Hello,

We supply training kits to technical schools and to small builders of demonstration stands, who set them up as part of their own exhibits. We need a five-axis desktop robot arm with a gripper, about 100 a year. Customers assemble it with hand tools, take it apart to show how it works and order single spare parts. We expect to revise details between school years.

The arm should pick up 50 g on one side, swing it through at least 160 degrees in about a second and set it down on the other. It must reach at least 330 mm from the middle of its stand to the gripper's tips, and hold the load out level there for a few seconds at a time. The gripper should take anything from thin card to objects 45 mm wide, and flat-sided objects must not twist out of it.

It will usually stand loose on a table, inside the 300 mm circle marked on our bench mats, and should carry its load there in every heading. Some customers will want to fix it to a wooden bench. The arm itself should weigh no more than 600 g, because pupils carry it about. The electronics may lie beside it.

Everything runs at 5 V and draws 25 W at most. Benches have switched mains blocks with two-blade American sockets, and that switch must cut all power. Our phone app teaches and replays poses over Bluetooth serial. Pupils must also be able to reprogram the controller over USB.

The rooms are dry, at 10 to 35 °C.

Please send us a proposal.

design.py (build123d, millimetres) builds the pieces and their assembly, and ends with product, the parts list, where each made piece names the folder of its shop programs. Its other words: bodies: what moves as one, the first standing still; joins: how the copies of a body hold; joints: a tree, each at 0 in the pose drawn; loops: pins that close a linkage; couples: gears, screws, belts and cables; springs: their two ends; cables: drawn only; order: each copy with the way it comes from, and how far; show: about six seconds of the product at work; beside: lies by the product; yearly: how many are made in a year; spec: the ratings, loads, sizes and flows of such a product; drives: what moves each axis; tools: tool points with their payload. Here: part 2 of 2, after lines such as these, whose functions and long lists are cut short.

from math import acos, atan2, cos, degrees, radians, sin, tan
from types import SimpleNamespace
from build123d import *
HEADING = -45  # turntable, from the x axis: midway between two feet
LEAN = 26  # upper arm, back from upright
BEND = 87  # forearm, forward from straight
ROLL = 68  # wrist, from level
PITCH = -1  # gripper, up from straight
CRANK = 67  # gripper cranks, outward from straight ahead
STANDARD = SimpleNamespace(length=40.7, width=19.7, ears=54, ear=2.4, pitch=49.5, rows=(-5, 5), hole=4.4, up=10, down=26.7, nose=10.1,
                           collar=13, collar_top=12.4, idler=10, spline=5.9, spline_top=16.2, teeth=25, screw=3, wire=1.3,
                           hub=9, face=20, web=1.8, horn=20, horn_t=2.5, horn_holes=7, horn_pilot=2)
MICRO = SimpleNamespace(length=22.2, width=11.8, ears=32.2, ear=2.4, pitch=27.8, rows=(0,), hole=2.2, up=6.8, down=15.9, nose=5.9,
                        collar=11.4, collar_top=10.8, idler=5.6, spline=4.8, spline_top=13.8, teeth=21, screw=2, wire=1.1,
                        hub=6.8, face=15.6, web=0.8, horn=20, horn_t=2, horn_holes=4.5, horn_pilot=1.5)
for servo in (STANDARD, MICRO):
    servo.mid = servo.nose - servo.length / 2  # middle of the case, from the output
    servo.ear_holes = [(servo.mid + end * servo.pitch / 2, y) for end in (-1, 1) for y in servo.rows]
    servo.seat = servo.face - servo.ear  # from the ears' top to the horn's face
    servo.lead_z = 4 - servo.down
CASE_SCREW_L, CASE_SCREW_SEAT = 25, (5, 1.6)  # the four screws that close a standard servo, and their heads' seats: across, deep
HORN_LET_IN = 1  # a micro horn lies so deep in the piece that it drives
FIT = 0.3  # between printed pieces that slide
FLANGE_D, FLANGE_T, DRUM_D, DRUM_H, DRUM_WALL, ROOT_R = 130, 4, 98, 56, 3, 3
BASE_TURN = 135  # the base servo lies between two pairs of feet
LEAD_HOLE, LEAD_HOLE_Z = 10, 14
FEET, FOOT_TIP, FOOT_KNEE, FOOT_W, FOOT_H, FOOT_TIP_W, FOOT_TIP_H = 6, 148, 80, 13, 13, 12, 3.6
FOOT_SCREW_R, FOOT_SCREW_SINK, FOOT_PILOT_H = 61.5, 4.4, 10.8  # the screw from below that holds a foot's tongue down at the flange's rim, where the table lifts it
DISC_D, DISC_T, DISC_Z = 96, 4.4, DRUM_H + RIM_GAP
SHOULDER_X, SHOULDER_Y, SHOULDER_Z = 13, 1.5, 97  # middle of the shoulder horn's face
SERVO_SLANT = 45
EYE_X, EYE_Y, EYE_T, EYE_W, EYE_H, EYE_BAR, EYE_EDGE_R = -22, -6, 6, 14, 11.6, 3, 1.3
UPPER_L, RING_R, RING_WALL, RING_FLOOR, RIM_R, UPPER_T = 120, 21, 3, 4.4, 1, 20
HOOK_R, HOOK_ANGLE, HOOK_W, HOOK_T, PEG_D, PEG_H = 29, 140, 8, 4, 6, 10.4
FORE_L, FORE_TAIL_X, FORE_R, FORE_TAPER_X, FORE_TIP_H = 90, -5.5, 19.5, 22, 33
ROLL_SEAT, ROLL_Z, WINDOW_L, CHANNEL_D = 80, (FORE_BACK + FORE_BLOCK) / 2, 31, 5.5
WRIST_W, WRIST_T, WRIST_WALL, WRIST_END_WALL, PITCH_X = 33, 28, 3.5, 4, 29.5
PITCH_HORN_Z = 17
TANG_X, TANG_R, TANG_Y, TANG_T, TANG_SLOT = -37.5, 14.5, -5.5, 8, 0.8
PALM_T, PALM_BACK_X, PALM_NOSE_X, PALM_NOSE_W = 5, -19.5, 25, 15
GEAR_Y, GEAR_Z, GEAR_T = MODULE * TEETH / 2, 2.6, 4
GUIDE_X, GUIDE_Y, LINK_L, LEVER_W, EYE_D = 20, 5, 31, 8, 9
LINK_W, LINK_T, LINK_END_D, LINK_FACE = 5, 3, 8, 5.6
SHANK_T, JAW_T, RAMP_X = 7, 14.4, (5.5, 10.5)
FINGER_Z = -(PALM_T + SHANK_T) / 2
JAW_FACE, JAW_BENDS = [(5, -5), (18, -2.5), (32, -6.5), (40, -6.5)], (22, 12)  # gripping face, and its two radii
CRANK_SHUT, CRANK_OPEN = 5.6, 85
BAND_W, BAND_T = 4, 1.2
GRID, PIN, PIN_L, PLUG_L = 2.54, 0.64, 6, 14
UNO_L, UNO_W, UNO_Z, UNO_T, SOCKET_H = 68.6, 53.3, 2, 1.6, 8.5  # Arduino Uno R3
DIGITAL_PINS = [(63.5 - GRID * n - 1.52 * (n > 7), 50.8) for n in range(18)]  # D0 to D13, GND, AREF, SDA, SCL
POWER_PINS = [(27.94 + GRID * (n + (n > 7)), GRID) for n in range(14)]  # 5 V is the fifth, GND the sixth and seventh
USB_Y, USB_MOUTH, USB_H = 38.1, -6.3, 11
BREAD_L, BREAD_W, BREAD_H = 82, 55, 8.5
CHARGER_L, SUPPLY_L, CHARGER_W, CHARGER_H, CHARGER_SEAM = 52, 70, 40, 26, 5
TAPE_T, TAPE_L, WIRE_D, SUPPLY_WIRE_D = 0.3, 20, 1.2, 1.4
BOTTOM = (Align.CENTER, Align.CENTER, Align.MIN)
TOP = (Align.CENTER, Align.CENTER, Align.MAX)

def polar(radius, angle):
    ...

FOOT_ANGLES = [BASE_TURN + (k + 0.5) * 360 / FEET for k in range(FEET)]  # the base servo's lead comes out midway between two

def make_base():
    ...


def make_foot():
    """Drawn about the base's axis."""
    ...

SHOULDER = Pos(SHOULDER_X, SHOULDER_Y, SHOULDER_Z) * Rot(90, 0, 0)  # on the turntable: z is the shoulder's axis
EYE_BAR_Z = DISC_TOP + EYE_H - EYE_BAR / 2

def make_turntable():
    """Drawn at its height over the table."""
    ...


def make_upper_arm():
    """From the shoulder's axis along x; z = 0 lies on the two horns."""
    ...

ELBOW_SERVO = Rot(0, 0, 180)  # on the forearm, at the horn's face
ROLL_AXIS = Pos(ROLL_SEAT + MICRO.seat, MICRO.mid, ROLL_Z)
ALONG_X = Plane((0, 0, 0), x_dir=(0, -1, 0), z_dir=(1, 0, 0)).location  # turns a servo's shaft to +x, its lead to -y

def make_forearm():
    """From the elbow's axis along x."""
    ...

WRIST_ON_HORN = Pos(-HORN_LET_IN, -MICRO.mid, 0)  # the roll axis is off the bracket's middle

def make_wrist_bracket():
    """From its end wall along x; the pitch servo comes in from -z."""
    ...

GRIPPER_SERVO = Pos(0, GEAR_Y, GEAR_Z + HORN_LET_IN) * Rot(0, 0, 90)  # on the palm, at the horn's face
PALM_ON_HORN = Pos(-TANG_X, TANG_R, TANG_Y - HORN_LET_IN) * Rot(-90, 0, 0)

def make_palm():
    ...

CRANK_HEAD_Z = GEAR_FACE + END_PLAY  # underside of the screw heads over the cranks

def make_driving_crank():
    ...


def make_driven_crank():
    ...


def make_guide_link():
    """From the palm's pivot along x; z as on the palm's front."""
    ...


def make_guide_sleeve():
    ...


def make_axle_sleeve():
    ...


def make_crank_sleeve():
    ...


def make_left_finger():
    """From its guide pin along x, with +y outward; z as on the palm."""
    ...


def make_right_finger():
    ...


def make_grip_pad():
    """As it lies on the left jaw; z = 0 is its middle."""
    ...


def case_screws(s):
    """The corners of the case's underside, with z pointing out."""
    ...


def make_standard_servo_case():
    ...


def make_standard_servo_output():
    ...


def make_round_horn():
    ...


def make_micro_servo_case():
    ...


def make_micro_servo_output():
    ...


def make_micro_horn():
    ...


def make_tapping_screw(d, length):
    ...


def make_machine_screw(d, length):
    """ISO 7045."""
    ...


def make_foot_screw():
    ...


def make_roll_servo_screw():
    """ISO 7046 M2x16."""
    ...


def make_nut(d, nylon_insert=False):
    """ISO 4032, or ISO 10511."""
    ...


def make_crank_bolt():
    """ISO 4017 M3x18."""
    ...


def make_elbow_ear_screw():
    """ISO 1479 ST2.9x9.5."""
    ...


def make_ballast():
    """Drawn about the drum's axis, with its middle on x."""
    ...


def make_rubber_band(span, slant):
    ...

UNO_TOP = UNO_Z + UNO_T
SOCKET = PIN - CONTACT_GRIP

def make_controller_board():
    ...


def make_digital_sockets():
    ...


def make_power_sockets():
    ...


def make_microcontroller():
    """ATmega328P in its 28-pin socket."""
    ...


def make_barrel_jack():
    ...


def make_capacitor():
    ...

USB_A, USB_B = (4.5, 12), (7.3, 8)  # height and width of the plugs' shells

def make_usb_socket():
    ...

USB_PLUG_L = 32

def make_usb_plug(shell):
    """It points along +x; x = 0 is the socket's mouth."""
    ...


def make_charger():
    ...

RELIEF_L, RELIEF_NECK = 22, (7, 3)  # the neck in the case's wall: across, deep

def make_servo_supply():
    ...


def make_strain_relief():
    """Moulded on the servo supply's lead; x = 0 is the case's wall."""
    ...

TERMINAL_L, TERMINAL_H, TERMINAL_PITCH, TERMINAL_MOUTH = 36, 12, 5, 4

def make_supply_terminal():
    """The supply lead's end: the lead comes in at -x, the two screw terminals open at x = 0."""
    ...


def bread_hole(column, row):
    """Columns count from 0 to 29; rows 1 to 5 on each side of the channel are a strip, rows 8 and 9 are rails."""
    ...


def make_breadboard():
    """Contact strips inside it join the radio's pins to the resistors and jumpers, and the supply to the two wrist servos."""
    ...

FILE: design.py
def make_radio_module():
    """HC-05 on its carrier: six pins along x stand in the breadboard, whose top is z = 0."""
    with BuildPart() as radio:
        with GridLocations(GRID, 0, 6, 1):
            Box(PIN, PIN, PIN_L, align=TOP)
        Box(6 * GRID, GRID, GRID, align=BOTTOM)
        with Locations((0, 17.3, GRID)):
            Box(16, 37, 1.2, align=BOTTOM)
        with Locations((0, 21.5, GRID)):
            Box(13, 27, 2, align=BOTTOM)
        with Locations((0, 15, GRID), (0, 24, GRID)):
            Box(7, 7, 3, align=BOTTOM)
    return radio.part


def make_resistor():
    """An eighth of a watt, its leads two holes apart."""
    with BuildPart() as resistor:
        with GridLocations(2 * GRID, 0, 2, 1):
            with Locations((0, 0, 1.5)):
                Box(PIN, PIN, PIN_L, align=TOP)
        with Locations(Location((0, 0, 1.1), (0, 90, 0))):
            Cylinder(0.25, 2 * GRID)
            Cylinder(0.95, 3.4)
    return resistor.part


# Bought: plugs and tape
def make_jumper_pin():
    with BuildPart() as pin:
        Box(GRID - 0.1, GRID - 0.1, PLUG_L, align=BOTTOM)
        Box(PIN, PIN, PIN_L, align=TOP)
        with Locations((0, 0, PLUG_L)):
            Hole(0.8, 2)
    return pin.part


def three_way_plug(way, pin, mode):
    """x = 0 is the mating face; the wires come from that way."""
    with BuildPart() as plug:
        with Locations((way * PLUG_L / 2, 0)):
            Box(PLUG_L, 3 * GRID, GRID)
        with GridLocations(0, GRID, 1, 3):
            with Locations((-PIN_L / 2, 0)):
                Box(PIN_L, pin, pin, mode=mode)
            with Locations((way * PLUG_L, 0)):
                Box(4, 1.8, 1.8, mode=Mode.SUBTRACT)
    return plug.part


def make_servo_plug():
    return three_way_plug(-1, SOCKET, Mode.SUBTRACT)


def make_jumper_plug():
    return three_way_plug(1, PIN, Mode.ADD)


def make_tape(layers):
    """Wound round a stack that is so many plugs high."""
    with BuildPart() as tape:
        with BuildSketch(Plane.YZ):
            RectangleRounded(3 * GRID + 2 * TAPE_T, layers * GRID + 2 * TAPE_T, TAPE_T)
            Rectangle(3 * GRID, layers * GRID, mode=Mode.SUBTRACT)
        extrude(amount=TAPE_L / 2, both=True)
    return tape.part


def make_harness_wrap():
    with BuildPart() as wrap:
        with BuildSketch(Plane.YZ):
            Circle(3.4 + TAPE_T)
            Circle(3.4, mode=Mode.SUBTRACT)
        extrude(amount=TAPE_L / 2, both=True)
    return wrap.part


# Where the links stand
BASE = Rot(0, 0, BASE_TURN)
TURNTABLE = Rot(0, 0, HEADING)
UPPER = TURNTABLE * SHOULDER * Rot(0, 0, 90 + LEAN)
ELBOW = UPPER * Pos(UPPER_L, 0, 0)
FOREARM = ELBOW * Rot(0, 0, -BEND)
ROLLED = FOREARM * ROLL_AXIS * Rot(ROLL, 0, 0)
WRIST = ROLLED * WRIST_ON_HORN
PITCHED = WRIST * Pos(PITCH_X, 0, PITCH_HORN_Z) * Rot(0, 0, PITCH)
PALM = PITCHED * PALM_ON_HORN
SIDES = (1, -1)  # left, with the servo, and right
CRANKS = [PALM * Pos(0, side * GEAR_Y) * Rot(0, 0, side * CRANK) for side in SIDES]
LINKS = [PALM * Pos(GUIDE_X, side * GUIDE_Y) * Rot(0, 0, side * CRANK) for side in SIDES]
FINGERS = [link * Pos(LINK_L, 0) * Rot(0, 0, -side * CRANK) for link, side in zip(LINKS, SIDES)]
FLIP = Rot(180, 0, 0)
BEHIND = Pos(0, 0, -PALM_T) * FLIP  # from the palm's front to its back
BALLASTS = [BASE * Rot(0, 0, side * 90) * Pos(0, 0, FLANGE_T) for side in SIDES]  # on either side of the base servo

# Each servo's case and its horn: base, shoulder, elbow; roll, pitch, gripper
STANDARD_CASES = [place * Pos(0, 0, -STANDARD.face) for place in (Pos(0, 0, DISC_Z) * BASE, TURNTABLE * SHOULDER * Rot(0, 0, SERVO_SLANT), FOREARM * ELBOW_SERVO)]
STANDARD_HORNS = [place * Pos(0, 0, -STANDARD.face) for place in (Pos(0, 0, DISC_Z) * TURNTABLE, UPPER, ELBOW)]
MICRO_CASES = [place * Pos(0, 0, -MICRO.face) for place in (FOREARM * ROLL_AXIS * ALONG_X, WRIST * Pos(PITCH_X, 0, PITCH_HORN_Z), PALM * GRIPPER_SERVO)]
MICRO_HORNS = [place * Pos(0, 0, -MICRO.face) for place in (ROLLED * ALONG_X, PITCHED, CRANKS[0] * Pos(0, 0, GEAR_Z + HORN_LET_IN))]
DIAGONAL = [STANDARD.ear_holes[0], STANDARD.ear_holes[3]]
EAR_SCREWS = [STANDARD_CASES[0] * Pos(x, y, STANDARD.ear) for x, y in STANDARD.ear_holes]
EAR_SCREWS += [STANDARD_CASES[1] * Pos(x, y) * FLIP for x, y in DIAGONAL]
ELBOW_EAR_SCREWS = [STANDARD_CASES[2] * Pos(x, y) * FLIP for x, y in DIAGONAL]
CASE_SCREWS = [case * corner * Pos(0, 0, -CASE_SCREW_SEAT[1]) for case in STANDARD_CASES for corner in case_screws(STANDARD)]
ROLL_EARS = [MICRO_CASES[0] * Pos(x, y) for x, y in MICRO.ear_holes]
ROLL_SCREW_TOP = MICRO.ear + FORE_L - ROLL_SEAT - 0.1
MICRO_EAR_SCREWS = [case * Pos(x, y) * FLIP for case in MICRO_CASES[1:] for x, y in MICRO.ear_holes]
LINK_SCREWS = [horn * Pos(side * STANDARD.horn_holes, 0, STANDARD.face + wall) for horn, wall in zip(STANDARD_HORNS, (DISC_T, RING_FLOOR, RING_FLOOR)) for side in SIDES]
MICRO_WALLS = [wall - HORN_LET_IN for wall in (WRIST_END_WALL, TANG_T - TANG_SLOT, GEAR_T)]
MICRO_LINK_SCREWS = [horn * Pos(side * MICRO.horn_holes, 0, MICRO.face + wall) for horn, wall in zip(MICRO_HORNS, MICRO_WALLS) for side in SIDES]
GUIDE_PINS = [link * Pos(x, 0) for link in LINKS for x in (0, LINK_L)]
CRANK_PINS = [crank * Pos(LINK_L, 0) for crank in CRANKS]


def point(place, x=0, y=0, z=0):
    return [round(v, 3) for v in (place * Pos(x, y, z)).position]


def way(place, x=0, y=0, z=1):
    return [round(v, 5) for v in ((place * Pos(x, y, z)).position - place.position).normalized()]


# The rubber band runs from the turntable's eye to the upper arm's peg
BAND_Y = SHOULDER_Y - HOOK_T - FIT - BAND_W / 2
BAND_EYE = Vector(EYE_X, BAND_Y, EYE_BAR_Z)
BAND_PEG = (SHOULDER * Rot(0, 0, 90 + LEAN) * Pos(polar(HOOK_R, HOOK_ANGLE)) * Pos(0, 0, SHOULDER_Y - BAND_Y)).position
BAND_SLANT = degrees(atan2(BAND_PEG.Z - BAND_EYE.Z, BAND_PEG.X - BAND_EYE.X))
BAND = TURNTABLE * Pos(BAND_EYE) * Rot(90, 0, 0) * Rot(0, 0, BAND_SLANT)

# The electronics lie on the table to the left of the arm
BENCH = Pos(-206, 52) * Rot(0, 0, 62)
BREADBOARD = BENCH * Pos(53, 90)
SUPPLY, CHARGER = [BENCH * Pos(-125, y) for y in (104, 150)]  # for the servos, for the controller
STRAIN_RELIEF, CHARGER_PLUG = [case * Pos(0, 0, CHARGER_H / 2) for case in (SUPPLY, CHARGER)]
CONTROLLER_PLUG = BENCH * Pos(USB_MOUTH, USB_Y, UNO_TOP + USB_H / 2)
COMPUTER_PLUG = BENCH * Pos(-150, 8, (USB_A[0] + 3.5) / 2) * Rot(0, 0, 180)  # lies ready for a computer
TERMINAL = BENCH * Pos(-22, 66)


def on_uno(pin):
    return BENCH * Pos(*pin, UNO_TOP + SOCKET_H)


def on_bread(column, row):
    return BREADBOARD * Pos(*bread_hole(column, row), BREAD_H)


PLUS, MINUS = -8, -9  # the breadboard's rails
RADIO_RX, RADIO_TX, RADIO_GND, RADIO_VCC = 3, 4, 5, 6  # its columns
RADIO = on_bread(4.5, 5)
RESISTORS = [on_bread(RADIO_RX - 1, 2), on_bread(RADIO_RX + 1, 1)]
# The servos count from 0: base, shoulder, elbow, roll, pitch, gripper. The two wrist servos are fed from columns of the rails.
# The others draw more than the rails bear: their wires go to the supply terminal, each to its corner of the two mouths
RAIL_COLUMNS = {3: 27, 4: 25}
TERMINAL_CORNERS = {0: (1, 1), 1: (1, -1), 2: (-1, 1), 5: (-1, -1)}
SIGNAL_SOCKETS = [on_uno(DIGITAL_PINS[5 + n]) for n in range(6)]
JUMPERS = [  # colour, ends, height of the loop
    ("purple", on_uno(POWER_PINS[4]), on_bread(RADIO_VCC, 4), 58),
    ("purple", on_uno(POWER_PINS[5]), on_bread(RADIO_GND, 4), 52),
    ("orange", on_uno(DIGITAL_PINS[3]), on_bread(RADIO_TX, 4), 64),
    ("grey", on_uno(DIGITAL_PINS[4]), on_bread(RADIO_RX - 2, 4), 72),
    ("black", on_uno(DIGITAL_PINS[14]), on_bread(7, MINUS), 38),
]
SUPPLY_SOCKETS = [on_bread(1, rail) for rail in (MINUS, PLUS)]
BREAD_PINS = [*[on_bread(column, rail) for column in RAIL_COLUMNS.values() for rail in (MINUS, PLUS)], *[jumper[2] for jumper in JUMPERS], *SUPPLY_SOCKETS]
UNO_PINS = [*[jumper[1] for jumper in JUMPERS], *SIGNAL_SOCKETS]


def run(at, along, across):
    """A place on the harness: x runs toward the controller."""
    return Plane(at, x_dir=along, z_dir=Vector(along).cross(Vector(across))).location


# Four leads lie in rows in the upper arm: pitch, gripper, roll and elbow. Each ends in a taped join to its jumpers; 5 V is its middle pin,
# so a plug that is turned round does no harm. The micro servos are ordered with leads 350 long, which bring every join out into the open
PASSAGE_ROWS = (8.2, 10.2, 12.2, 14.2)
BUNDLES = [TURNTABLE * run((-6, -28, 85), (-0.85, 0, -0.53), (0.53, 0, -0.85)), TURNTABLE * run((-42, -26, 69), (-1, 0.1, -0.08), (0.08, 0, -1))]
BUNDLE_ROWS = [(-GRID, 0, GRID, 2 * GRID), (-3, -1.5, 0, GRID)]
WRAPS = [run((-127, 38, 52), (-0.88, 0.45, -0.12), (0.12, 0, -0.88)), run((-183, 92, 48), (-0.8, 0.6, 0), (0, 0, -1))]
SINGLE_JOINS = [Pos(-171, 212, GRID / 2 + TAPE_T) * Rot(0, 0, 140), Pos(0, 162, 40) * Rot(0, 0, 178)]  # base, shoulder
JUMPER_TAPE = run((-82, 177, 20), (-0.55, -0.8, -0.25), (0.8, -0.55, 0))  # where the shoulder's jumpers are joined end to end
PLUGS = [*SINGLE_JOINS, *[BUNDLES[n] * Pos(0, 0, BUNDLE_ROWS[n][row]) for n, row in ((1, 3), (0, 2), (0, 0), (0, 1))]]  # in the order of the servos
WORLD = Pos()


def stop(body, place, at=(0, 0, 0), along=None, across=None, pitch=WIRE_D):
    """A point of a cable. along is its direction there and across the way in which a flat lead's wires lie, if these are set."""
    turned = lambda v: v and Vector(way(place, *v))
    return SimpleNamespace(body=body, at=Vector(point(place, *at)), along=turned(along), across=turned(across), pitch=pitch)


def cable(colour, stops, d=WIRE_D, wire=0):
    """One wire through the stops; wire is -1, 0 or 1 in a flat lead."""
    through, across = [], Vector(0, 0, 1)
    for before, here, after in zip([stops[0], *stops], stops, [*stops[1:], stops[-1]]):
        along = here.along or ((after.at - here.at).normalized() + (here.at - before.at).normalized()).normalized()
        across = here.across or across
        across = (across - along * across.dot(along)).normalized() if wire else across
        through.append([here.body, [round(v, 2) for v in here.at + across * (wire * here.pitch)], [round(v, 3) for v in along]])
    return {"d": d, "finish": f"{colour} plastic", "through": through}


X, Y, Z, BACK, DOWN = (1, 0, 0), (0, 1, 0), (0, 0, 1), (-1, 0, 0), (0, 0, -1)


def out_of_servo(body, case, servo):
    return [stop(body, case, (servo.nose - 0.5, 0, servo.lead_z), X, Y), stop(body, case, (servo.nose + (3 if servo is STANDARD else 1), 0, servo.lead_z), X, Y)]


def at_plug(body, plug, end):
    return [stop(body, plug, (end * (PLUG_L - 0.5), 0, 0), X, Y, GRID)]


def past_bundle(n, row):
    return [stop("turntable", BUNDLES[n], (end * PLUG_L, 0, BUNDLE_ROWS[n][row]), X, Y) for end in (-1, 1)]


def through_upper_arm(row):
    z = PASSAGE_ROWS[row]
    passage = [stop("upper arm", UPPER, (x, 0, z), BACK, (0, -1, 0)) for x in (UPPER_L - RING_R, RING_R - RING_WALL - 1)]
    return passage + [stop("upper arm", UPPER, (4 + row, -2, z + 8), (-0.7, 0.1, 0.7), (0, -1, 0))]


def along_harness(row):
    wraps = [stop("base", wrap, (end * TAPE_L / 2, 0, WIRE_D * (row - 1.5)), X, Y) for wrap in WRAPS for end in (-1, 1)]
    slack = free("base", Pos(0, 0, 2 * WIRE_D * row), (-235, 112, 50), (-280, 128, 50), (-268, 156, 50))  # for the waist's swing
    return (past_bundle(1, row) if row < 3 else []) + wraps + slack


def in_pin(pin, way_in=DOWN):
    return stop("base", pin, (0, 0, PLUG_L - 0.5), way_in, X, pitch=0)


def free(body, place, *points, across=None):
    return [stop(body, place, at, across=across) for at in points]


def into_terminal(pole, corner=(0, 0)):
    """pole is -1 for ground and 1 for 5 V."""
    y, z = pole * TERMINAL_PITCH / 2 + corner[0], TERMINAL_H / 2 + corner[1]
    return [stop("base", TERMINAL, (x, y, z), BACK, pitch=0) for x in (4, -3.5)]


def jumper_ends(n):
    """The last stops of servo n's ground, 5 V and signal wires."""
    if n in RAIL_COLUMNS:
        power = [[in_pin(on_bread(RAIL_COLUMNS[n], rail))] for rail in (MINUS, PLUS)]
    else:
        y, z = TERMINAL_CORNERS[n]
        power = [[stop("base", TERMINAL, (x, pole * TERMINAL_PITCH / 2 + y - 6, top + z), pitch=0) for x, top in ((62, 36), (24, 14))] + into_terminal(pole, (y, z))
                 for pole in (-1, 1)]
    return [*power, [in_pin(SIGNAL_SOCKETS[n])]]


LEAD_WAYS = [  # from each servo to its plug
    out_of_servo("base", STANDARD_CASES[0], STANDARD) + [stop("base", BASE, (DRUM_D / 2 + 2, 0, LEAD_HOLE_Z), X, Y)]
    + free("base", WORLD, (-84, 55, 6), (-122, 80, 2), (-139, 123, 2), (-144, 177, 2)),
    out_of_servo("turntable", STANDARD_CASES[1], STANDARD) + free("turntable", TURNTABLE, (27, 52, 108), (24, 68, 90))
    + free("base", WORLD, (56, 80, 42), (42, 76, 8), (26, 104, 3), (42, 134, 4), (55, 151, 19), (42, 162, 35)),  # all of its 300 hangs in a loop, for the waist's swing
    out_of_servo("forearm", STANDARD_CASES[2], STANDARD) + free("forearm", FOREARM, (-36, -6, -36), (-50, -10, -6))
    + [stop("upper arm", UPPER, (111, 26, 18.5), across=X), stop("upper arm", UPPER, (110, 9, 19.5))] + through_upper_arm(3) + past_bundle(0, 3),
    out_of_servo("forearm", MICRO_CASES[0], MICRO)
    + [stop("forearm", FOREARM, (x, y, ROLL_Z), along) for x, y, along in ((59.5, -17.6, BACK), (54.5, -12.5, Y), (54.5, 14, Y))]
    + free("forearm", FOREARM, (48, 25, -5), (33, 23, 10)) + [stop("upper arm", UPPER, (120, -6, 18), across=(0, -1, 0))] + through_upper_arm(2),
    out_of_servo("wrist", MICRO_CASES[1], MICRO) + [stop("wrist", WRIST, (42, 0, -17), DOWN)]
    + free("forearm", FOREARM, (110, 28, -16), (83, 36, -4), (44, 14, 10), across=(0, -1, 1)) + [stop("upper arm", UPPER, (119, -12, 15), across=(0, -1, 0))] + through_upper_arm(0),
    out_of_servo("palm", MICRO_CASES[2], MICRO) + [stop("palm", PALM, (-8, 27.5, -24), (-1, 0, -0.2))]
    + free("forearm", FOREARM, (100, 12, -32), (66, 23, -24), (44, 27, -6), (29, 21, 12), across=(0, -1, 0.5)) + [stop("upper arm", UPPER, (121, -3, 14), across=(0, -1, 0))] + through_upper_arm(1),
]
JUMPER_WAYS = [  # from each plug to the boards, and the colours of ground, 5 V and signal; jumpers joined end to end are one wire
    (free("base", WORLD, (-210, 226, 22), (-228, 195, 50)), ("black", "purple", "grey")),
    (free("base", WORLD, (-48, 182, 30)) + [stop("base", JUMPER_TAPE, (end * TAPE_L / 2, 0, 0), X, Y, GRID) for end in (-1, 1)]
     + free("base", WORLD, (-108, 152, 14), (-150, 140, 32), (-190, 132, 46)), ("black", "grey", "white")),
    (along_harness(3), ("brown", "red", "orange")),
    (along_harness(2), ("blue", "purple", "red")),
    (along_harness(0), ("white", "grey", "brown")),
    (along_harness(1), ("green", "yellow", "orange")),
]
PLUG_BODIES = ["base"] * 2 + ["turntable"] * 4

#        5 V from the charger, by USB, to the Uno (50 mA), whose 5 V pin feeds the radio (40 mA). One jumper joins the grounds.
# Current: at 5 V a standard servo stalls at 1.2 A and a micro servo at 0.36 A, so all six at once take 4.7 A; the supply shuts off on overload.
#        Base, shoulder, elbow and gripper: each by its own 0.33 mm2 pair from the terminal, through 3 A crimp contacts; a ferrule gathers each pole's five wires.
#        Roll and pitch: from the breadboard's rails, whose 1 A contacts carry 0.72 A at most.
# Pulses: D5 base, D6 shoulder, D7 elbow, D8 wrist roll, D9 wrist pitch, D10 gripper, each by a jumper and the servo's orange wire.
#        Every servo has its own driver and potentiometer. Radio: TX to D3; D4 to RX through 1 kilohm, with 2 kilohm to ground.
# Stop: there is no brake, fan or stop button. Supply and charger go into the user's switched socket block, whose switch cuts the drives
#        and the controller: the USB lead forks, and its computer's branch has no 5 V wire.
CABLES = [cable(colour, stops + at_plug(body, plug, -1), wire=wire)
          for stops, body, plug in zip(LEAD_WAYS, PLUG_BODIES, PLUGS) for wire, colour in zip((-1, 0, 1), ("brown", "red", "orange"))]
CABLES += [cable(colour, at_plug(PLUG_BODIES[n], PLUGS[n], 1) + stops + end, wire=wire)
           for n, (stops, colours) in enumerate(JUMPER_WAYS) for wire, colour, end in zip((-1, 0, 1), colours, jumper_ends(n))]
CABLES += [cable(colour, [in_pin(a, Z), stop("base", WORLD, (*tuple((a.position + b.position) / 2)[:2], top)), in_pin(b)]) for colour, a, b, top in JUMPERS]
CABLES += [cable(colour, [in_pin(pin, Z), stop("base", TERMINAL, (24, 3 + 2 * pole, 30))] + into_terminal(pole), d=SUPPLY_WIRE_D)
           for colour, pole, pin in zip(("grey", "red"), (-1, 1), SUPPLY_SOCKETS)]
CABLES += [cable("black", [stop("base", STRAIN_RELIEF, (-RELIEF_L, 0, 0), BACK), stop("base", BENCH, (-176, 85, 5), (0, -1, 0)),
                           stop("base", TERMINAL, (-TERMINAL_L, 0, TERMINAL_H / 2), X)], d=3.5),
           cable("blue", [stop("base", CHARGER_PLUG, (-USB_PLUG_L, 0, 0), BACK), stop("base", BENCH, (-200, 95, 4), (0, -1, 0)),
                          stop("base", CONTROLLER_PLUG, (-USB_PLUG_L, 1.5, 0), X)], d=2.6),
           cable("blue", [stop("base", COMPUTER_PLUG, (-USB_PLUG_L, 0, 0), BACK), stop("base", CONTROLLER_PLUG, (-USB_PLUG_L, -1.5, 0), X)], d=2.6)]

if __name__ == "__main__":
    foot, ballast, link, pad = make_foot(), make_ballast(), make_guide_link(), make_grip_pad()
    guide_sleeve, crank_sleeve = make_guide_sleeve(), make_crank_sleeve()
    case, output, horn = make_standard_servo_case(), make_standard_servo_output(), make_round_horn()
    micro_case, micro_output, micro_horn = make_micro_servo_case(), make_micro_servo_output(), make_micro_horn()
    foot_screw, ear_screw, micro_ear_screw = make_foot_screw(), make_tapping_screw(2.9, 9.5), make_tapping_screw(2, 8)
    horn_screw, micro_horn_screw = make_machine_screw(3, 6), make_machine_screw(2, 4)
    link_screw, micro_link_screw = make_tapping_screw(2.5, 10), make_tapping_screw(2, 6)
    pivot_screw, pivot_nut, crank_bolt, crank_nut = make_machine_screw(4, 20), make_nut(4), make_crank_bolt(), make_nut(3, nylon_insert=True)
    tang_screw, elbow_ear_screw, roll_screw, roll_nut = make_tapping_screw(2, 10), make_elbow_ear_screw(), make_roll_servo_screw(), make_nut(2)
    case_screw, capacitor = make_machine_screw(2, CASE_SCREW_L), make_capacitor()
    jumper_pin, servo_plug, jumper_plug = make_jumper_pin(), make_servo_plug(), make_jumper_plug()
    plug_tape, harness_tape, wrap = make_tape(1), make_tape(3), make_harness_wrap()
    assembly = Compound(children=[
        BASE * make_base(),  # Base-1
        *[place * ballast for place in BALLASTS],  # Ballast
        *[Rot(0, 0, angle) * foot for angle in FOOT_ANGLES],  # Foot
        TURNTABLE * make_turntable(),  # Turntable-1
        UPPER * make_upper_arm(),  # Upper arm-1
        FOREARM * make_forearm(),  # Forearm-1
        WRIST * make_wrist_bracket(),  # Wrist bracket-1
        PALM * make_palm(),  # Palm-1
        CRANKS[0] * make_driving_crank(),  # Driving crank-1
        CRANKS[1] * make_driven_crank(),  # Driven crank-1
        *[place * face * link for place in LINKS for face in (Pos(), BEHIND)],  # Guide link
        *[pin * Pos(0, 0, -PALM_T - LINK_FACE) * guide_sleeve for pin in GUIDE_PINS],  # Guide sleeve
        PALM * Pos(0, -GEAR_Y, -PALM_T) * make_axle_sleeve(),  # Axle sleeve-1
        *[pin * Pos(0, 0, FINGER_Z) * crank_sleeve for pin in CRANK_PINS],  # Crank sleeve
        FINGERS[0] * make_left_finger(),  # Left finger-1
        FINGERS[1] * make_right_finger(),  # Right finger-1
        *[finger * Pos(0, 0, FINGER_Z + JAW_T / 2) * turn * pad for finger, turn in zip(FINGERS, (Pos(), FLIP))],  # Grip pad
        *[place * case for place in STANDARD_CASES],  # Standard servo case
        *[place * output for place in STANDARD_HORNS],  # Standard servo output
        *[place * case_screw for place in CASE_SCREWS],  # Standard servo case screw
        *[place * horn for place in STANDARD_HORNS],  # Round horn
        *[place * micro_case for place in MICRO_CASES],  # Micro servo case
        *[place * micro_output for place in MICRO_HORNS],  # Micro servo output
        *[place * micro_horn for place in MICRO_HORNS],  # Micro horn
        *[Rot(0, 0, angle) * Pos(FOOT_SCREW_R, 0, 0.2) * FLIP * foot_screw for angle in FOOT_ANGLES],  # Foot screw
        *[place * ear_screw for place in EAR_SCREWS],  # Ear screw
        *[place * elbow_ear_screw for place in ELBOW_EAR_SCREWS],  # Elbow ear screw
        *[place * Pos(0, 0, ROLL_SCREW_TOP) * roll_screw for place in ROLL_EARS],  # Roll servo screw
        *[place * FLIP * roll_nut for place in ROLL_EARS],  # Roll servo nut
        *[place * micro_ear_screw for place in MICRO_EAR_SCREWS],  # Micro ear screw
        *[place * Pos(0, 0, STANDARD.spline_top + STANDARD.web) * horn_screw for place in STANDARD_HORNS],  # Horn screw
        *[place * Pos(0, 0, MICRO.spline_top + MICRO.web) * micro_horn_screw for place in MICRO_HORNS],  # Micro horn screw
        *[place * link_screw for place in LINK_SCREWS],  # Link screw
        *[place * micro_link_screw for place in MICRO_LINK_SCREWS[:2] + MICRO_LINK_SCREWS[4:]],  # Micro link screw
        *[place * tang_screw for place in MICRO_LINK_SCREWS[2:4]],  # Tang screw
        *[pin * BEHIND * Pos(0, 0, LINK_FACE) * pivot_screw for pin in GUIDE_PINS],  # Pivot screw
        *[pin * Pos(0, 0, LINK_FACE) * pivot_nut for pin in GUIDE_PINS],  # Pivot nut with thread lock
        PALM * Pos(0, -GEAR_Y, CRANK_HEAD_Z) * pivot_screw,  # Pivot screw-5
        PALM * Pos(0, -GEAR_Y) * BEHIND * make_nut(4, nylon_insert=True),  # Axle nut-1
        *[pin * Pos(0, 0, CRANK_HEAD_Z) * crank_bolt for pin in CRANK_PINS],  # Crank bolt
        *[pin * Pos(0, 0, FINGER_Z) * FLIP * crank_nut for pin in CRANK_PINS],  # Crank nut
        BAND * make_rubber_band((BAND_PEG - BAND_EYE).length, BAND_SLANT),  # Rubber band-1
        BENCH * make_controller_board(),  # Controller board-1
        BENCH * make_digital_sockets(),  # Digital sockets-1
        BENCH * make_power_sockets(),  # Power sockets-1
        BENCH * make_microcontroller(),  # Microcontroller-1
        BENCH * make_barrel_jack(),  # Barrel jack-1
        BENCH * make_usb_socket(),  # USB socket-1
        *[BENCH * Pos(x, 9, UNO_TOP) * capacitor for x in (17, 24)],  # Capacitor
        BREADBOARD * make_breadboard(),  # Breadboard-1
        RADIO * make_radio_module(),  # Radio module-1
        RESISTORS[0] * make_resistor(),  # Series resistor-1
        RESISTORS[1] * make_resistor(),  # Ground resistor-1
        SUPPLY * make_servo_supply(),  # Servo supply-1
        STRAIN_RELIEF * make_strain_relief(),  # Strain relief-1
        CHARGER * make_charger(),  # Charger-1
        CHARGER_PLUG * make_usb_plug(USB_A),  # Charger plug-1
        COMPUTER_PLUG * make_usb_plug(USB_A),  # Computer plug-1
        CONTROLLER_PLUG * make_usb_plug(USB_B),  # Controller plug-1
        TERMINAL * make_supply_terminal(),  # Supply terminal-1
        *[place * jumper_pin for place in BREAD_PINS + UNO_PINS],  # Jumper pin
        *[place * servo_plug for place in PLUGS],  # Servo plug
        *[place * jumper_plug for place in PLUGS],  # Jumper plug
        *[place * plug_tape for place in [*SINGLE_JOINS, JUMPER_TAPE]],  # Plug tape
        *[place * harness_tape for place in BUNDLES],  # Harness tape
        *[place * wrap for place in WRAPS],  # Harness wrap
    ])


def copies(name, *numbers):
    return [f"{name}-{n}" for n in numbers]


def made(name, material, finish):
    return {"folder": name.lower().replace(" ", "_"), "material": material, "finish": finish}


def bought(name, material, finish, grams):
    return {"bought": name, "material": material, "finish": finish, "grams": grams}


def hinge(name, on, moves, place, span=None):
    return {"name": name, "type": "hinge", "on": on, "moves": moves, "at": point(place), "axis": way(place), **({"range": span} if span else {})}


WHITE, BLUE, GREY, BLACK, CREAM = "white plastic", "#1530c8 plastic", "#8f96a3 plastic", "black plastic", "#ebe6d6 paint"
PRINTED = {"Base": WHITE, "Foot": GREY, "Turntable": BLUE, "Upper arm": BLUE, "Forearm": WHITE, "Wrist bracket": WHITE, "Palm": GREY,
           "Driving crank": GREY, "Driven crank": GREY, "Guide link": GREY, "Left finger": GREY, "Right finger": GREY}
STANDARD_SERVO = "hobby servo MG995, standard 55 g, metal gears, two ball bearings, potentiometer, 0.85 N m at 5 V"
MICRO_SERVO = "hobby servo SG90, micro 9 g, plastic gears, potentiometer, 0.18 N m at 5 V"
SERVO_SUPPLY = "plug-in power supply, 5 V 5 A, with overload cut-out and fixed lead to a DC plug 5.5 x 2.5"
UNO, TAPE = "controller board Arduino Uno R3, 5 V", "masking tape, 20 wide"


def tapped(s):
    return [{"male": False, "d": s.screw, "pitch": {2: 0.4, 3: 0.5}[s.screw], "from": [0, 0, s.spline_top], "to": [0, 0, s.collar_top - 1.4]}]


def put(names, place, x=0, y=0, z=1, travel=30):
    return {"put": names, "from": way(place, x, y, z), "travel": travel}


def standard_servo(n):
    return [f"Standard servo case-{n}", f"Standard servo output-{n}"]


def its_case_screws(n):
    return copies("Standard servo case screw", *range(4 * n - 3, 4 * n + 1))


def micro_servo(n):
    return [f"Micro servo case-{n}", f"Micro servo output-{n}"]


def standard_horn(n):
    return [put([f"Round horn-{n}"], STANDARD_HORNS[n - 1]), put([f"Horn screw-{n}"], STANDARD_HORNS[n - 1])]


def micro_horn_on(n):
    return [put([f"Micro horn-{n}"], MICRO_CASES[n - 1]), put([f"Micro horn screw-{n}"], MICRO_CASES[n - 1])]


UNO_PARTS = ["Digital sockets-1", "Power sockets-1", "Microcontroller-1", "Barrel jack-1", "USB socket-1", *copies("Capacitor", 1, 2)]
PIN_HOLDERS = ["Breadboard-1"] * len(BREAD_PINS) + ["Power sockets-1"] * 2 + ["Digital sockets-1"] * (len(UNO_PINS) - 2)
ROLL_SLIDE = MICRO.spline_top - MICRO.ear + 0.5
GRIPPER_STEPS = [
    {"put": ["Palm-1"]}, put(micro_servo(3), PALM, z=-1), put(copies("Micro ear screw", 3, 4), PALM, z=-1), *micro_horn_on(3),
    put(["Driving crank-1"], PALM), put(copies("Micro link screw", 3, 4), PALM),
    put(["Axle sleeve-1"], PALM), put(["Driven crank-1"], PALM), put(["Pivot screw-5"], PALM), put(["Axle nut-1"], PALM, z=-1),
    put(copies("Crank sleeve", 1, 2), PALM), put(["Left finger-1", "Right finger-1"], PALM, z=-1),
    put(copies("Crank bolt", 1, 2), PALM), put(copies("Crank nut", 1, 2), PALM, z=-1),
    put(copies("Guide sleeve", 1, 2, 3, 4), PALM), put(copies("Guide link", 2, 4), PALM, z=-1), put(copies("Pivot screw", 1, 2, 3, 4), PALM, z=-1),
    put(copies("Guide link", 1, 3), PALM), put(copies("Pivot nut with thread lock", 1, 2, 3, 4), PALM),
    put(["Grip pad-1"], PALM, 0, -1, 0, 15), put(["Grip pad-2"], PALM, 0, 1, 0, 15),
]
FOREARM_STEPS = [
    {"put": ["Forearm-1"]},
    {"put": micro_servo(1), "path": [[v * ROLL_SLIDE for v in way(FOREARM, -1, 0, 0)], [v * 45 for v in way(FOREARM, 0, 1, 0)]]},
    put(copies("Roll servo screw", 1, 2), FOREARM, 1, 0, 0),
    *[{"put": [f"Roll servo nut-{n + 1}"], "path": [[v * 5 for v in way(FOREARM, -1, 0, 0)], [v * 20 for v in way(FOREARM, 0, side, 0)]]} for n, side in enumerate(SIDES)],
    *micro_horn_on(1),
    put(standard_servo(3) + its_case_screws(3), FOREARM, z=-1), put(copies("Elbow ear screw", 1, 2), FOREARM, z=-1), *standard_horn(3),
    put(["Wrist bracket-1"], WRIST, 1, 0, 0), put(copies("Micro link screw", 1, 2), WRIST, 1, 0, 0, 10),
    put(micro_servo(2), WRIST, z=-1, travel=40), put(copies("Micro ear screw", 1, 2), WRIST, z=-1), *micro_horn_on(2),
    put(["@gripper"], WRIST, travel=20), put(copies("Tang screw", 1, 2), WRIST),
]
ARM_STEPS = [
    {"put": ["Base-1"]}, *[put([f"Foot-{n + 1}"], Rot(0, 0, angle), 1, 0, 0) for n, angle in enumerate(FOOT_ANGLES)], put(copies("Foot screw", *range(1, FEET + 1)), WORLD, z=-1),
    *[{"put": [f"Ballast-{n + 1}"], "path": [[v * 5 for v in way(place, -1, 0, 0)], [0, 0, 60]]} for n, place in enumerate(BALLASTS)],
    put(standard_servo(1) + its_case_screws(1), WORLD, travel=60), put(copies("Ear screw", 1, 2, 3, 4), WORLD), *standard_horn(1),
    put(["Turntable-1"], WORLD), put(copies("Link screw", 1, 2), WORLD),
    put(standard_servo(2) + its_case_screws(2), UPPER, z=-1), put(copies("Ear screw", 5, 6), UPPER, z=-1), *standard_horn(2),
    put(["Upper arm-1"], UPPER), put(copies("Link screw", 3, 4), UPPER),
    {"group": "gripper", "steps": GRIPPER_STEPS}, {"group": "forearm", "steps": FOREARM_STEPS},
    put(["@forearm"], UPPER, z=-1), put(copies("Link screw", 5, 6), UPPER),
    {"put": ["Rubber band-1"], "in_place": "tied"},
]
JOIN_TAPES = [*copies("Plug tape", 1, 2), *copies("Harness tape", 2, 1, 1, 1)]  # round each servo's plug


def plugged(n):
    return [put([f"Servo plug-{n}"], PLUGS[n - 1], -1, 0, 0, 8), put([f"Jumper plug-{n}"], PLUGS[n - 1], 1, 0, 0, 8)]


WIRING_STEPS = [
    put(["Controller board-1", *UNO_PARTS], WORLD),
    put(["Breadboard-1", "Supply terminal-1", "Charger-1", "Computer plug-1"], WORLD), put(["Servo supply-1", "Strain relief-1"], WORLD),
    put(["Radio module-1", "Series resistor-1", "Ground resistor-1"], WORLD),
    *[step for n in range(1, 7) for step in plugged(n)],
    {"put": [*copies("Plug tape", 1, 2, 3), *copies("Harness tape", 1, 2), *copies("Harness wrap", 1, 2)], "in_place": "wound"},
    *[put([f"Jumper pin-{n + 1}"], WORLD) for n in range(len(PIN_HOLDERS))],
    put(["Controller plug-1", "Charger plug-1"], BENCH, -1, 0, 0),
]

product = {
    "name": "Printed desktop robot arm with gripper",
    "yearly": 100,
    "pieces": {
        **{name: made(name, "PLA", finish) for name, finish in PRINTED.items()},
        **{name: made(name, "aluminium 6061-T6", "aluminium") for name in ("Guide sleeve", "Axle sleeve", "Crank sleeve")},
        "Grip pad": {"folder": "grip_pad", "material": "foam", "finish": "white foam"},
        "Standard servo case": {"bought": STANDARD_SERVO, "material": "PA6-GF30", "finish": "black plastic", "grams": 51.4},
        "Standard servo case screw": bought(STANDARD_SERVO, "steel", "zinc steel", 0.6),
        "Standard servo output": {"bought": STANDARD_SERVO, "material": "brass", "finish": "brass", "grams": 1.2, "threads": tapped(STANDARD)},
        "Round horn": {"bought": "round servo horn, 20 mm, 25-tooth spline", "material": "PA6", "finish": "black plastic", "grams": 1.2},
        "Micro servo case": {"bought": MICRO_SERVO, "material": "PC", "finish": "#16209a plastic", "grams": 8.6},
        "Micro servo output": {"bought": MICRO_SERVO, "material": "PA6", "finish": "white plastic", "grams": 0.4, "threads": tapped(MICRO)},
        "Micro horn": {"bought": "two-arm servo horn, 21-tooth spline, cut down to 20 mm", "material": "PA6", "finish": "white plastic", "grams": 0.4},
        "Foot screw": {"bought": "WOOD 2x10"},
        "Ear screw": {"bought": "TAPPING 2.9x9.5"},
        "Elbow ear screw": {**bought("hexagon head tapping screw ISO 1479 ST2.9x9.5", "steel", "zinc steel", 0.7),
                            "threads": [{"male": True, "d": 2.9, "pitch": -1.1, "from": [0, 0, 0], "to": [0, 0, -9.5]}]},
        "Roll servo screw": {**bought("countersunk screw with cross recess ISO 7046 M2x16", "steel", "zinc steel", 0.4),
                             "threads": [{"male": True, "d": 2, "pitch": 0.4, "from": [0, 0, -1.2], "to": [0, 0, -16]}]},
        "Roll servo nut": {"bought": "ISO4032 M2"},
        "Micro ear screw": {"bought": "TAPPING 2x8"},
        "Horn screw": {"bought": "ISO7045 M3x6"},
        "Micro horn screw": {"bought": "ISO7045 M2x4"},
        "Link screw": {"bought": "TAPPING 2.5x10"},
        "Micro link screw": {"bought": "TAPPING 2x6"},
        "Tang screw": {"bought": "TAPPING 2x10"},
        # Each pivot's nut is tightened on its sleeve, to 0.4 N m, and squeezes nothing that swings. The plain nuts come with a dry locking patch
        "Pivot screw": {"bought": "ISO7045 M4x20"},
        "Pivot nut with thread lock": {"bought": "ISO4032 M4"},
        "Axle nut": {"bought": "ISO10511 M4"},
        # The two crank pins have small hexagon heads, and are M3
        "Crank bolt": {"bought": "ISO4017 M3x18"},
        "Crank nut": {"bought": "ISO10511 M3"},
        "Rubber band": bought("rubber band 4 x 1.2, 22 long when slack", "rubber NR", "#e6d8b8 rubber", 0.3),
        "Ballast": bought("self-adhesive steel balance weights, strip of 4 x 5 g", "steel", "zinc steel", 20),
        "Controller board": bought(UNO, "FR4", "#1c3f9c plastic", 13),
        "Digital sockets": bought(UNO, "PBT-GF30", BLACK, 1.5),
        "Power sockets": bought(UNO, "PBT-GF30", BLACK, 1.2),
        "Microcontroller": bought(UNO, "epoxy", BLACK, 3.5),
        "Barrel jack": bought(UNO, "PBT-GF30", BLACK, 1.5),
        "USB socket": bought(UNO, "steel", "zinc steel", 3.5),
        "Capacitor": bought(UNO, "aluminium", "aluminium", 0.4),
        "Breadboard": bought("solderless breadboard, 400 points", "ABS", WHITE, 38),
        "Radio module": bought("Bluetooth serial module HC-05, 5 V 40 mA", "FR4", "#2a5ca8 plastic", 4),
        "Series resistor": bought("resistor 1 kilohm 0.125 W", "ceramic", "#c9ab7c paint", 0.1),
        "Ground resistor": bought("resistor 2 kilohm 0.125 W", "ceramic", "#c9ab7c paint", 0.1),
        "Servo supply": bought(SERVO_SUPPLY, "PC V0", WHITE, 85),

        "Strain relief": bought(SERVO_SUPPLY, "PVC", BLACK, 2),
        "Charger": bought("plug-in USB power supply, 5 V 3.8 A", "PC V0", WHITE, 45),
        "Charger plug": bought("USB-A plug, moulded on its lead", "PVC", "#2445c0 plastic", 5),
        "Computer plug": bought("USB-A plug, moulded on its lead, 5 V wire cut", "PVC", "#2445c0 plastic", 5),
        "Controller plug": bought("USB-B plug, moulded on its lead", "PVC", "#2445c0 plastic", 5),
        "Supply terminal": bought("DC plug with two-pole screw terminal for 2.5 mm2, 5 A", "PVC", BLACK, 6),
        "Jumper pin": bought("jumper wire pin, one way, 2.54 mm", "PA6", BLACK, 0.15),
        "Servo plug": bought("servo lead plug, three ways, 2.54 mm", "PA6", BLACK, 0.4),
        "Jumper plug": bought("jumper wire plug, three pins, 2.54 mm", "PA6", BLACK, 0.4),
        "Plug tape": bought(TAPE, "paper", CREAM, 0.1),
        "Harness tape": bought(TAPE, "paper", CREAM, 0.2),
        "Harness wrap": bought(TAPE, "paper", CREAM, 0.1),
    },
    # Taped joins and wraps only hang on their wires, and the pivots' sleeves are free in their holes: each is listed with the nearest link
    "bodies": {
        "base": ["Base-1"],
        "turntable": ["Turntable-1", "Standard servo output-1", "Round horn-1", "Horn screw-1", *copies("Link screw", 1, 2),
                      "Standard servo case-2", *its_case_screws(2), *copies("Ear screw", 5, 6), "Rubber band-1",
                      *copies("Servo plug", 3, 4, 5, 6), *copies("Jumper plug", 3, 4, 5, 6), *copies("Harness tape", 1, 2)],
        "upper arm": ["Upper arm-1", *copies("Standard servo output", 2, 3), *copies("Round horn", 2, 3), *copies("Horn screw", 2, 3), *copies("Link screw", 3, 4, 5, 6)],
        "forearm": ["Forearm-1", "Standard servo case-3", *its_case_screws(3), *copies("Elbow ear screw", 1, 2),
                    "Micro servo case-1", *copies("Roll servo screw", 1, 2), *copies("Roll servo nut", 1, 2)],
        "wrist": ["Wrist bracket-1", "Micro servo output-1", "Micro horn-1", "Micro horn screw-1", *copies("Micro link screw", 1, 2),
                  "Micro servo case-2", *copies("Micro ear screw", 1, 2)],
        "palm": ["Palm-1", "Micro servo output-2", "Micro horn-2", "Micro horn screw-2", *copies("Tang screw", 1, 2),
                 "Micro servo case-3", *copies("Micro ear screw", 3, 4), "Axle sleeve-1", "Pivot screw-5", "Axle nut-1"],
        "driving crank": ["Driving crank-1", "Micro servo output-3", "Micro horn-3", "Micro horn screw-3", *copies("Micro link screw", 3, 4)],
        "driven crank": ["Driven crank-1"],
        "left links": [*copies("Guide link", 1, 2), *copies("Guide sleeve", 1, 2), *copies("Pivot screw", 1, 2), *copies("Pivot nut with thread lock", 1, 2)],
        "right links": [*copies("Guide link", 3, 4), *copies("Guide sleeve", 3, 4), *copies("Pivot screw", 3, 4), *copies("Pivot nut with thread lock", 3, 4)],
        "left finger": ["Left finger-1", "Grip pad-1", "Crank sleeve-1", "Crank bolt-1", "Crank nut-1"],
        "right finger": ["Right finger-1", "Grip pad-2", "Crank sleeve-2", "Crank bolt-2", "Crank nut-2"],
    },
    "joins": [
        ["Grip pad-1", "Left finger-1", "glue"], ["Grip pad-2", "Right finger-1", "glue"],
        *[[name, "Base-1", "glue"] for name in copies("Ballast", 1, 2)],
        *[[part, "Controller board-1", "solder"] for part in UNO_PARTS],
        *[[f"Jumper pin-{n + 1}", holder, "press"] for n, holder in enumerate(PIN_HOLDERS)],
        *[[name, "Breadboard-1", "press"] for name in ("Radio module-1", "Series resistor-1", "Ground resistor-1")],
        *[[f"Jumper plug-{n}", f"Servo plug-{n}", "press"] for n in range(1, 7)],
        ["Charger plug-1", "Charger-1", "press"], ["Controller plug-1", "USB socket-1", "press"],
        *[[tape, f"Servo plug-{n + 1}", "glue"] for n, tape in enumerate(JOIN_TAPES)],
    ],
    # Each arm axis has its servo's half turn, with no stop of its own
    "joints": [
        hinge("waist", "base", "turntable", Pos(0, 0, DISC_Z), [-160 - HEADING, 20 - HEADING]),
        hinge("shoulder", "turntable", "upper arm", UPPER, [-110 - LEAN, 70 - LEAN]),
        hinge("elbow", "upper arm", "forearm", FOREARM, [BEND - 130, BEND + 50]),
        hinge("wrist roll", "forearm", "wrist", ROLLED * ALONG_X, [-90 - ROLL, 90 - ROLL]),
        hinge("wrist pitch", "wrist", "palm", PITCHED, [-90 - PITCH, 90 - PITCH]),
        hinge("gripper", "palm", "driving crank", CRANKS[0], [CRANK_SHUT - CRANK, CRANK_OPEN - CRANK]),
        hinge("driven crank", "palm", "driven crank", CRANKS[1]),
        hinge("left links", "palm", "left links", LINKS[0]),
        hinge("right links", "palm", "right links", LINKS[1]),
        hinge("left finger", "driving crank", "left finger", CRANK_PINS[0]),
        hinge("right finger", "driven crank", "right finger", CRANK_PINS[1]),
    ],
    "loops": [{"between": [f"{side} finger", f"{side} links"], "at": point(finger), "axis": way(finger)} for side, finger in zip(("left", "right"), FINGERS)],
    "couples": [{"follows": "driven crank", "drive": "gripper", "ratio": -1, "between": ["Driven crank-1", "Driving crank-1"]}],
    "drives": [{"joint": joint, "by": standard_servo(n + 1), "rated": 0.42, "peak": 0.85, "speed": 310, "brake": False} for n, joint in enumerate(("waist", "shoulder", "elbow"))]
    + [{"joint": joint, "by": micro_servo(n + 1), "rated": 0.09, "peak": 0.18, "speed": 600, "brake": False} for n, joint in enumerate(("wrist roll", "wrist pitch", "gripper"))],
    "tools": [{"on": "Left finger-1", "at": point(FINGERS[0], 36, JAW_FACE[-1][1], FINGER_Z + JAW_T / 2), "payload_kg": 0.05}],
    # The band is taut through the whole range, with about 1 to 13 N. It takes 0.3 off the 0.62 N m of the level, loaded arm,
    # and leaves the shoulder's servo 0.40 N m at most in any pose
    "springs": [{"copy": "Rubber band-1", "from": ["turntable", point(TURNTABLE, *BAND_EYE)], "to": ["upper arm", point(TURNTABLE, *BAND_PEG)]}],
    "cables": CABLES,
    "beside": ["Controller board-1", "Breadboard-1", "Supply terminal-1", "Servo supply-1", "Charger-1", "Computer plug-1"],
    # Each servo is set to mid travel before its horn goes on, and its lead is threaded as it goes in; neither has a step here
    "order": ARM_STEPS + WIRING_STEPS,
    "show": [
        {"move": {"shoulder": -48, "elbow": -8, "wrist roll": -ROLL, "wrist pitch": -55}, "seconds": 1.2},
        {"move": {"gripper": -50}, "seconds": 0.5},
        {"move": {"shoulder": -10, "elbow": 10, "wrist pitch": -20}, "seconds": 0.8},
        {"move": {"waist": -95}, "seconds": 1},
        {"move": {"shoulder": -48, "elbow": -8, "wrist pitch": -55}, "seconds": 0.8},
        {"move": {"gripper": 0}, "seconds": 0.5},
        {"move": {"waist": 0, "shoulder": 0, "elbow": 0, "wrist roll": 0, "wrist pitch": 0}, "seconds": 1.4},
    ],
    "spec": {"grams": 580, "volts": 5, "watts": 25,
             "loads": [{"joint": joint, "newton_metres": torque} for joint, torque in (("waist", 0.85), ("shoulder", 0.85), ("elbow", 0.85),
                                                                                      ("wrist roll", 0.18), ("wrist pitch", 0.18), ("gripper", 0.18))]},
}
